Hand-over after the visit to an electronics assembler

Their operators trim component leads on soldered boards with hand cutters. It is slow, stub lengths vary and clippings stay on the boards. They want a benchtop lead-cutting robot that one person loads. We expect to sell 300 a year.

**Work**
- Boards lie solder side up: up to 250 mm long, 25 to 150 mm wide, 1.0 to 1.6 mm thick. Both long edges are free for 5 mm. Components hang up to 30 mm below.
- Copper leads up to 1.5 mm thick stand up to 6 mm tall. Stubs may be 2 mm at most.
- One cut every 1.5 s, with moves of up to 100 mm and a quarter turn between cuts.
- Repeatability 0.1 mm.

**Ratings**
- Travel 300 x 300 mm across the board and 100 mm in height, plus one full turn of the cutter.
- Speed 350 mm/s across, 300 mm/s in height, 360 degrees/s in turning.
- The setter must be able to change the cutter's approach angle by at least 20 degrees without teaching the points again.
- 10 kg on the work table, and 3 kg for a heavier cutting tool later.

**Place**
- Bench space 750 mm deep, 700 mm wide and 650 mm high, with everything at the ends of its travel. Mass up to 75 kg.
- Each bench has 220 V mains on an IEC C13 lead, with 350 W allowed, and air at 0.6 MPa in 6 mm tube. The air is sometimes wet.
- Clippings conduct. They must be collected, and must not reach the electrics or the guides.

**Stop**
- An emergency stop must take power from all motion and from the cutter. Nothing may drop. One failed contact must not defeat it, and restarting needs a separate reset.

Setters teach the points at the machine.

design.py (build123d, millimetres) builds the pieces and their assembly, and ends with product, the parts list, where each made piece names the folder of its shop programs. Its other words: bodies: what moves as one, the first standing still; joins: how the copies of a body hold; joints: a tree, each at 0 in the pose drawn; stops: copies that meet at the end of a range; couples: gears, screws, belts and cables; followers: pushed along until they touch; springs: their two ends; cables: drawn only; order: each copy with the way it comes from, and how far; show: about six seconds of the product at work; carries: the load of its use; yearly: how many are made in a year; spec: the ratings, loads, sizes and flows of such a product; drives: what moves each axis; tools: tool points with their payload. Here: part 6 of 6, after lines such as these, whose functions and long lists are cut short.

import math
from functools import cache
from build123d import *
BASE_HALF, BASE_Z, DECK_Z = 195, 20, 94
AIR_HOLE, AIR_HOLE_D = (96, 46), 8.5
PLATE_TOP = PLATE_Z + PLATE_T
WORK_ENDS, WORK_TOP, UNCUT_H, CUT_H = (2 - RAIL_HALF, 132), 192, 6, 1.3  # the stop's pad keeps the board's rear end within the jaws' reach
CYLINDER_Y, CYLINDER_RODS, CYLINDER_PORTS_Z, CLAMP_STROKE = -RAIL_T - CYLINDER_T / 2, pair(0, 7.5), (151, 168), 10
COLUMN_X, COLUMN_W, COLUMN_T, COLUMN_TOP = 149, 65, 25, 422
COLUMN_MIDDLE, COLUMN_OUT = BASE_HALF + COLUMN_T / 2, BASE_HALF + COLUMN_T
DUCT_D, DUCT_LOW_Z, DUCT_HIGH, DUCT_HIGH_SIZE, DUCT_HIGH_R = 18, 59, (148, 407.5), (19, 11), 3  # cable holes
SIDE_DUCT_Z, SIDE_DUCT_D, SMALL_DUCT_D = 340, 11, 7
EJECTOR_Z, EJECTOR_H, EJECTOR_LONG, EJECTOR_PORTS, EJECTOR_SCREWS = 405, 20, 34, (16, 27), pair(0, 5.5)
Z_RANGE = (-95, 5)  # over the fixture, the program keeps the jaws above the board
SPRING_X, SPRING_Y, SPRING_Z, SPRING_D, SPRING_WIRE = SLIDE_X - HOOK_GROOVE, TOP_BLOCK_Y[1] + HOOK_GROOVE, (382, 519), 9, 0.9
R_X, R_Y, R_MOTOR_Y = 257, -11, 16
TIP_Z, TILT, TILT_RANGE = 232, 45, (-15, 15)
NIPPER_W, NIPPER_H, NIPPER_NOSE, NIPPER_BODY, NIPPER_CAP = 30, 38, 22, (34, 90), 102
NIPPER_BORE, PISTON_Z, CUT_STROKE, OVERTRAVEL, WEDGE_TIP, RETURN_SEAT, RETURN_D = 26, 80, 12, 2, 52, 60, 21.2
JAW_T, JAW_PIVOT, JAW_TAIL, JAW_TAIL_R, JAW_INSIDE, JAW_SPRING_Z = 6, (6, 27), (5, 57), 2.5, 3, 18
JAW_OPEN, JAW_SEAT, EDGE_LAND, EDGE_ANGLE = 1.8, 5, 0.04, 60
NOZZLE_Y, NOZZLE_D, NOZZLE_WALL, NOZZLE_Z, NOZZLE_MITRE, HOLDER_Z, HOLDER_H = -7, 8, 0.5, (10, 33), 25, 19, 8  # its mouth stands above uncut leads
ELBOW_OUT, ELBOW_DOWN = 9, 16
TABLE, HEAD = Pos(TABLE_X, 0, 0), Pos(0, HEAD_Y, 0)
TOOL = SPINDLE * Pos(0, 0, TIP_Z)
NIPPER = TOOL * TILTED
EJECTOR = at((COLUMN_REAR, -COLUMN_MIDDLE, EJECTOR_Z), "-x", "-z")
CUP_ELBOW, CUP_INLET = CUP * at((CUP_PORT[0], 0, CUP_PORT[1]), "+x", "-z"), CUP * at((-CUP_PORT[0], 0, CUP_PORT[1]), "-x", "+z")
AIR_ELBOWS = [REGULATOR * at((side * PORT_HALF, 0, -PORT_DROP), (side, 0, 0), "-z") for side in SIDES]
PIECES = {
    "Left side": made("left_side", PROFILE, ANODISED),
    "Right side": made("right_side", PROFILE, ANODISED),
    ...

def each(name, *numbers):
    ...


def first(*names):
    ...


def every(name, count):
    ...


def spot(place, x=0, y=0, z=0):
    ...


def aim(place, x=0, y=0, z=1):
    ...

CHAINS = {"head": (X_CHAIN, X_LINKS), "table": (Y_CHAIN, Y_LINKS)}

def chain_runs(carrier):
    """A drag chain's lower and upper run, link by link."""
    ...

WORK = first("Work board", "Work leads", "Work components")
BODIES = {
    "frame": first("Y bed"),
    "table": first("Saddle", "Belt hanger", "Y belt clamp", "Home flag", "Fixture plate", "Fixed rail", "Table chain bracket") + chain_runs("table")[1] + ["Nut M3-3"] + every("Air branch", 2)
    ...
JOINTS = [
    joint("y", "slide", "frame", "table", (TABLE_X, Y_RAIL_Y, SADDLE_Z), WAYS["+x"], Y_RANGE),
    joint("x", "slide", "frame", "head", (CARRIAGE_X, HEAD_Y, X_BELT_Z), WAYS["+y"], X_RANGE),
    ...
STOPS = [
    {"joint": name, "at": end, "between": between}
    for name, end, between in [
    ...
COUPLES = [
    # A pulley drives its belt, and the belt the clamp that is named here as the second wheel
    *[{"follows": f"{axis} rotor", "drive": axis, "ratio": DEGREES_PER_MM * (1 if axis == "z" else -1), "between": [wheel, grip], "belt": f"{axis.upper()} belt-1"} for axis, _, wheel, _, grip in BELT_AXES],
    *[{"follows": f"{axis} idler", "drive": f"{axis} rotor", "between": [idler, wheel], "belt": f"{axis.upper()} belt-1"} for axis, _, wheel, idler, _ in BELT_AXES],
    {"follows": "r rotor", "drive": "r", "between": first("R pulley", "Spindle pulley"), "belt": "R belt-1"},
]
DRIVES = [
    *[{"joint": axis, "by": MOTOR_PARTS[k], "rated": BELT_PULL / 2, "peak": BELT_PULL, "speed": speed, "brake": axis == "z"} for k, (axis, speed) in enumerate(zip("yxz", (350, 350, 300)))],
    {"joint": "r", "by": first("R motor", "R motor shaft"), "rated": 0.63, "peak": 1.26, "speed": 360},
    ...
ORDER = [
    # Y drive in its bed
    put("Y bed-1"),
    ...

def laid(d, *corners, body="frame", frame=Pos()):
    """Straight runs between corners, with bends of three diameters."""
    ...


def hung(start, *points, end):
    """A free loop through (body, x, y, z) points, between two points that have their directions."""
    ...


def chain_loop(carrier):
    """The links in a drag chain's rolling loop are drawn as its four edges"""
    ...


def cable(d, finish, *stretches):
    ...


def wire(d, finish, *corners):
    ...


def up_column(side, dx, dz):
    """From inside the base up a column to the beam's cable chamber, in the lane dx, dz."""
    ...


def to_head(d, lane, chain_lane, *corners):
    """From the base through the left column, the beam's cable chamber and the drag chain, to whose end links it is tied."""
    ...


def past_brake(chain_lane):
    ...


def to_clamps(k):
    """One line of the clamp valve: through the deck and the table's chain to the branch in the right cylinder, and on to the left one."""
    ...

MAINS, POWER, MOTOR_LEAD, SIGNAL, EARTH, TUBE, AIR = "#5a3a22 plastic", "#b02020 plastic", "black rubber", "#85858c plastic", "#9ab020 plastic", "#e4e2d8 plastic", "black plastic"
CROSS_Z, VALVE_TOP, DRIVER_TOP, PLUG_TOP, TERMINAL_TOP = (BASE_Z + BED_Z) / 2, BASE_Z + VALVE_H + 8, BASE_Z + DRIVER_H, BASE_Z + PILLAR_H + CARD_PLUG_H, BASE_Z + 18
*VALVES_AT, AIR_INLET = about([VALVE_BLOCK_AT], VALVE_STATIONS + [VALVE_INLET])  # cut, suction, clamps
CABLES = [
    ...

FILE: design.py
    # Air: regulator to the three valves, and on to nipper, ejector and clamps
    wire(6, AIR, spot(AIR_ELBOWS[1], ELBOW_DOWN, 0, ELBOW_OUT), (*spot(AIR_ELBOWS[1], 0, 0, ELBOW_OUT)[:2], AIR_HOLE[1]), (AIR_HOLE[0], -BASE_HALF - 4, AIR_HOLE[1]), (AIR_HOLE[0], -160, AIR_HOLE[1]), (130, -135, 76), (*AIR_INLET, 76), (*AIR_INLET, VALVE_TOP)),
    cable(5, TUBE, to_head(5, (0, -2), (0, -2), (*VALVES_AT[0], VALVE_TOP), (*VALVES_AT[0], 70), (COLUMN_X, -110, 66)), laid(5, *past_brake((0, -2)), body="head", frame=HEAD)[:-1],
          hung(["head", spot(HEAD, *past_brake((0, -2))[-1]), [-0.3, -1, 0.1]], ("head", 95, -4, 508), ("head", 62, -6, 474), ("head", 90, -16, 441), ("head", 140, -26, 458), ("head", 168, -27, 505), ("head", 188, -24, 534), ("head", 210, 6, 549),
               ("head", 240, 60, 539), ("head", 258, 80, 450), ("slide", R_X + 4, 98, 350), end=["nipper", spot(NIPPER, z=NIPPER_CAP + 11), aim(NIPPER, z=-1)])),
    wire(5, AIR, (*VALVES_AT[1], VALVE_TOP), (*VALVES_AT[1], 82), (COLUMN_X, -100, 82), *up_column(-1, 1, 5)[:1], (COLUMN_X, -COLUMN_MIDDLE, DUCT_LOW_Z - 5), (COLUMN_X, -COLUMN_MIDDLE, SIDE_DUCT_Z),
         (*spot(EJECTOR, z=EJECTOR_PORTS[0])[:2], SIDE_DUCT_Z), spot(EJECTOR, EJECTOR_H / 2 + 6, 0, EJECTOR_PORTS[0])),
    *to_clamps(0), *to_clamps(1),
    *chain_loop("head"), *chain_loop("table"),
    # Suction: nozzle to cup, cup to ejector
    cable(10, TUBE, hung(["frame", spot(CUP_INLET, z=ELBOW_DOWN), aim(CUP_INLET)], ("frame", 70, -140, 434), ("head", 82, -10, 503), ("head", 135, 14, 540), ("head", 206, 8, 554), ("head", 261, -28, 534),
                        ("head", 288, -50, 480), ("head", 290, -62, 420), ("slide", 276, -54, 335), ("spindle", R_X + 2, -12, 280), end=["nipper", spot(TOOL, 0, NOZZLE_Y, NOZZLE_Z[1]), [0, 0, -1]])),
    cable(6, TUBE, hung(["frame", spot(CUP_ELBOW, ELBOW_DOWN, 0, ELBOW_OUT), [0, -0.3, -1]], ("frame", 174, -320, 380), ("frame", 162, -308, 318), ("frame", 146, -268, 302), ("frame", 108, -232, 325),
                        end=["frame", spot(EJECTOR, EJECTOR_H / 2 + 6, 0, EJECTOR_PORTS[1]), [0, 0, 1]])),
]


def snip(y, x, r):
    """Go to a lead, turn the jaws, come down, cut and lift."""
    return [
        {"move": {"y": y, "x": x, "r": r, "z": -20}, "seconds": 0.9},
        {"move": {"z": WORK_TOP + CUT_H - TIP_Z}, "seconds": 0.25},
        {"move": {"cut": CUT_STROKE}, "seconds": 0.15},
        {"move": {"cut": 0, "z": -20}, "seconds": 0.25},
    ]


product = {
    "name": "Benchtop lead-cutting robot",
    "yearly": 300,
    "pieces": PIECES,
    "bodies": BODIES,
    "joins": [
        ["Head cover top-1", "Head cover-1", "weld"],  # TIG, ground flush before the powder coat
        *[[stud, sheet, "press"] for stud, sheet in zip(every("Earth stud", 4), first("Left deck", "Right deck", "Tray", "Front panel"))],
        *[[f"Frame dowel-{2 * k + n}", part, "press"] for k, part in enumerate(first("Left side", "Beam", "Right side", "Beam")) for n in (1, 2)],
        *[[dowel, "X carriage-1", "press"] for dowel in every("Dowel", 2)],
        *[[*links, "linked"] for carrier in CHAINS for run in chain_runs(carrier) for links in zip(run, run[1:])],  # pins in eyes: each link can swing
        ["Deck bushing-1", "Right deck-1", "snap"],
        ["Air bushing-1", "Left side-1", "snap"],
        ["Column bushing-1", "Right column-1", "snap"],
        ["Column bushing-2", "Left column-1", "snap"],
        ["Outlet bushing-1", "Left column-1", "snap"],
        ["Outlet bushing-2", "Right column-1", "snap"],
        ["Beam bushing-1", "Beam-1", "snap"],
        ["Mount bushing-1", "R motor mount-1", "snap"],
        ["Duct bushing-1", "Left column-1", "press"],
        ["Power switch-1", "Right side-1", "snap"],
        ["Cable tie-1", "Lead shelf-1", "tie"],
        *[[clip, "Head cover-1", "glue"] for clip in every("Wall clip", 2)],
        *[[branch, "Clamp cylinder-2", "press"] for branch in every("Air branch", 2)],  # the port's push-in collet grips the stem
        ["Cup lid-1", "Cup shelf-1", "rests"],
        *[["Pendant-1", hook, "rests"] for hook in each("Hook post", 3, 4)],
        *[[part, "Work board-1", "solder"] for part in WORK[1:]],
    ],
    "joints": JOINTS,
    "stops": STOPS,
    "couples": COUPLES,
    "followers": [{"joint": f"jaw {k}", "between": first(name, "Nipper piston"), "toward": -1} for k, name in enumerate(("Front jaw", "Rear jaw"), 1)],
    "springs": [
        # With 10 to 25 N it takes the weight of slide and nipper; without current the brake holds the rest.
        {"copy": "Balance spring-1", "from": ["head", spot(HEAD, SPRING_X, SPRING_Y, SPRING_Z[1])], "to": ["slide", spot(HEAD, SPRING_X, SPRING_Y, SPRING_Z[0])]},
        {"copy": "Jaw spring-1", "from": ["jaw 2", spot(NIPPER, -JAW_SEAT, 0, JAW_SPRING_Z)], "to": ["jaw 1", spot(NIPPER, JAW_SEAT, 0, JAW_SPRING_Z)]},
        # It pushes the piston back with 25 N from the cut, and holds it home with 13.
        {"copy": "Return spring-1", "from": ["nipper", spot(NIPPER, z=RETURN_SEAT)], "to": ["piston", spot(NIPPER, z=PISTON_Z)]},
    ],
    "drives": DRIVES,
    "tools": [{"on": "Nipper body-1", "at": spot(TOOL), "payload_kg": 3}, {"on": "Fixture plate-1", "at": spot(TABLE, z=PLATE_TOP), "payload_kg": 10}],
    "cables": CABLES,
    "order": ORDER,
    "show": [
        {"move": {"left clamp": CLAMP_STROKE, "right clamp": CLAMP_STROKE, "z": Z_RANGE[1]}, "seconds": 0.4},
        {"move": {"left clamp": 0, "right clamp": 0}, "seconds": 0.3},
        *snip(-26, 17, 0), *snip(-145, 39, -90), *snip(-234, -5, 90),
        {"move": {"z": Z_RANGE[1]}, "seconds": 0.3},
        {"move": {"x": -150, "y": -100, "r": 0}, "seconds": 0.7},
        {"move": {"x": 0, "y": 0, "z": 0}, "seconds": 0.7},
    ],
    "carries": [{"on": ["Fixture plate-1"], "newtons": 100}],
    "spec": {
        "grams": 65000, "volts": 220, "watts": 350,
        "flows": [  # the rigid passages only: tubes and hose are among the cables
            {"of": "air", "bar": 6, "in": spot(AIR_ELBOWS[0], ELBOW_DOWN - 2, 0, ELBOW_OUT), "out": spot(AIR_ELBOWS[1], ELBOW_DOWN - 2, 0, ELBOW_OUT), "bore": 3},
            {"of": "air", "bar": 0, "in": spot(TOOL, 0, NOZZLE_Y, NOZZLE_Z[0] + 3), "out": spot(TOOL, 0, NOZZLE_Y, NOZZLE_Z[1] - 2), "bore": 6},
        ],
    },
}
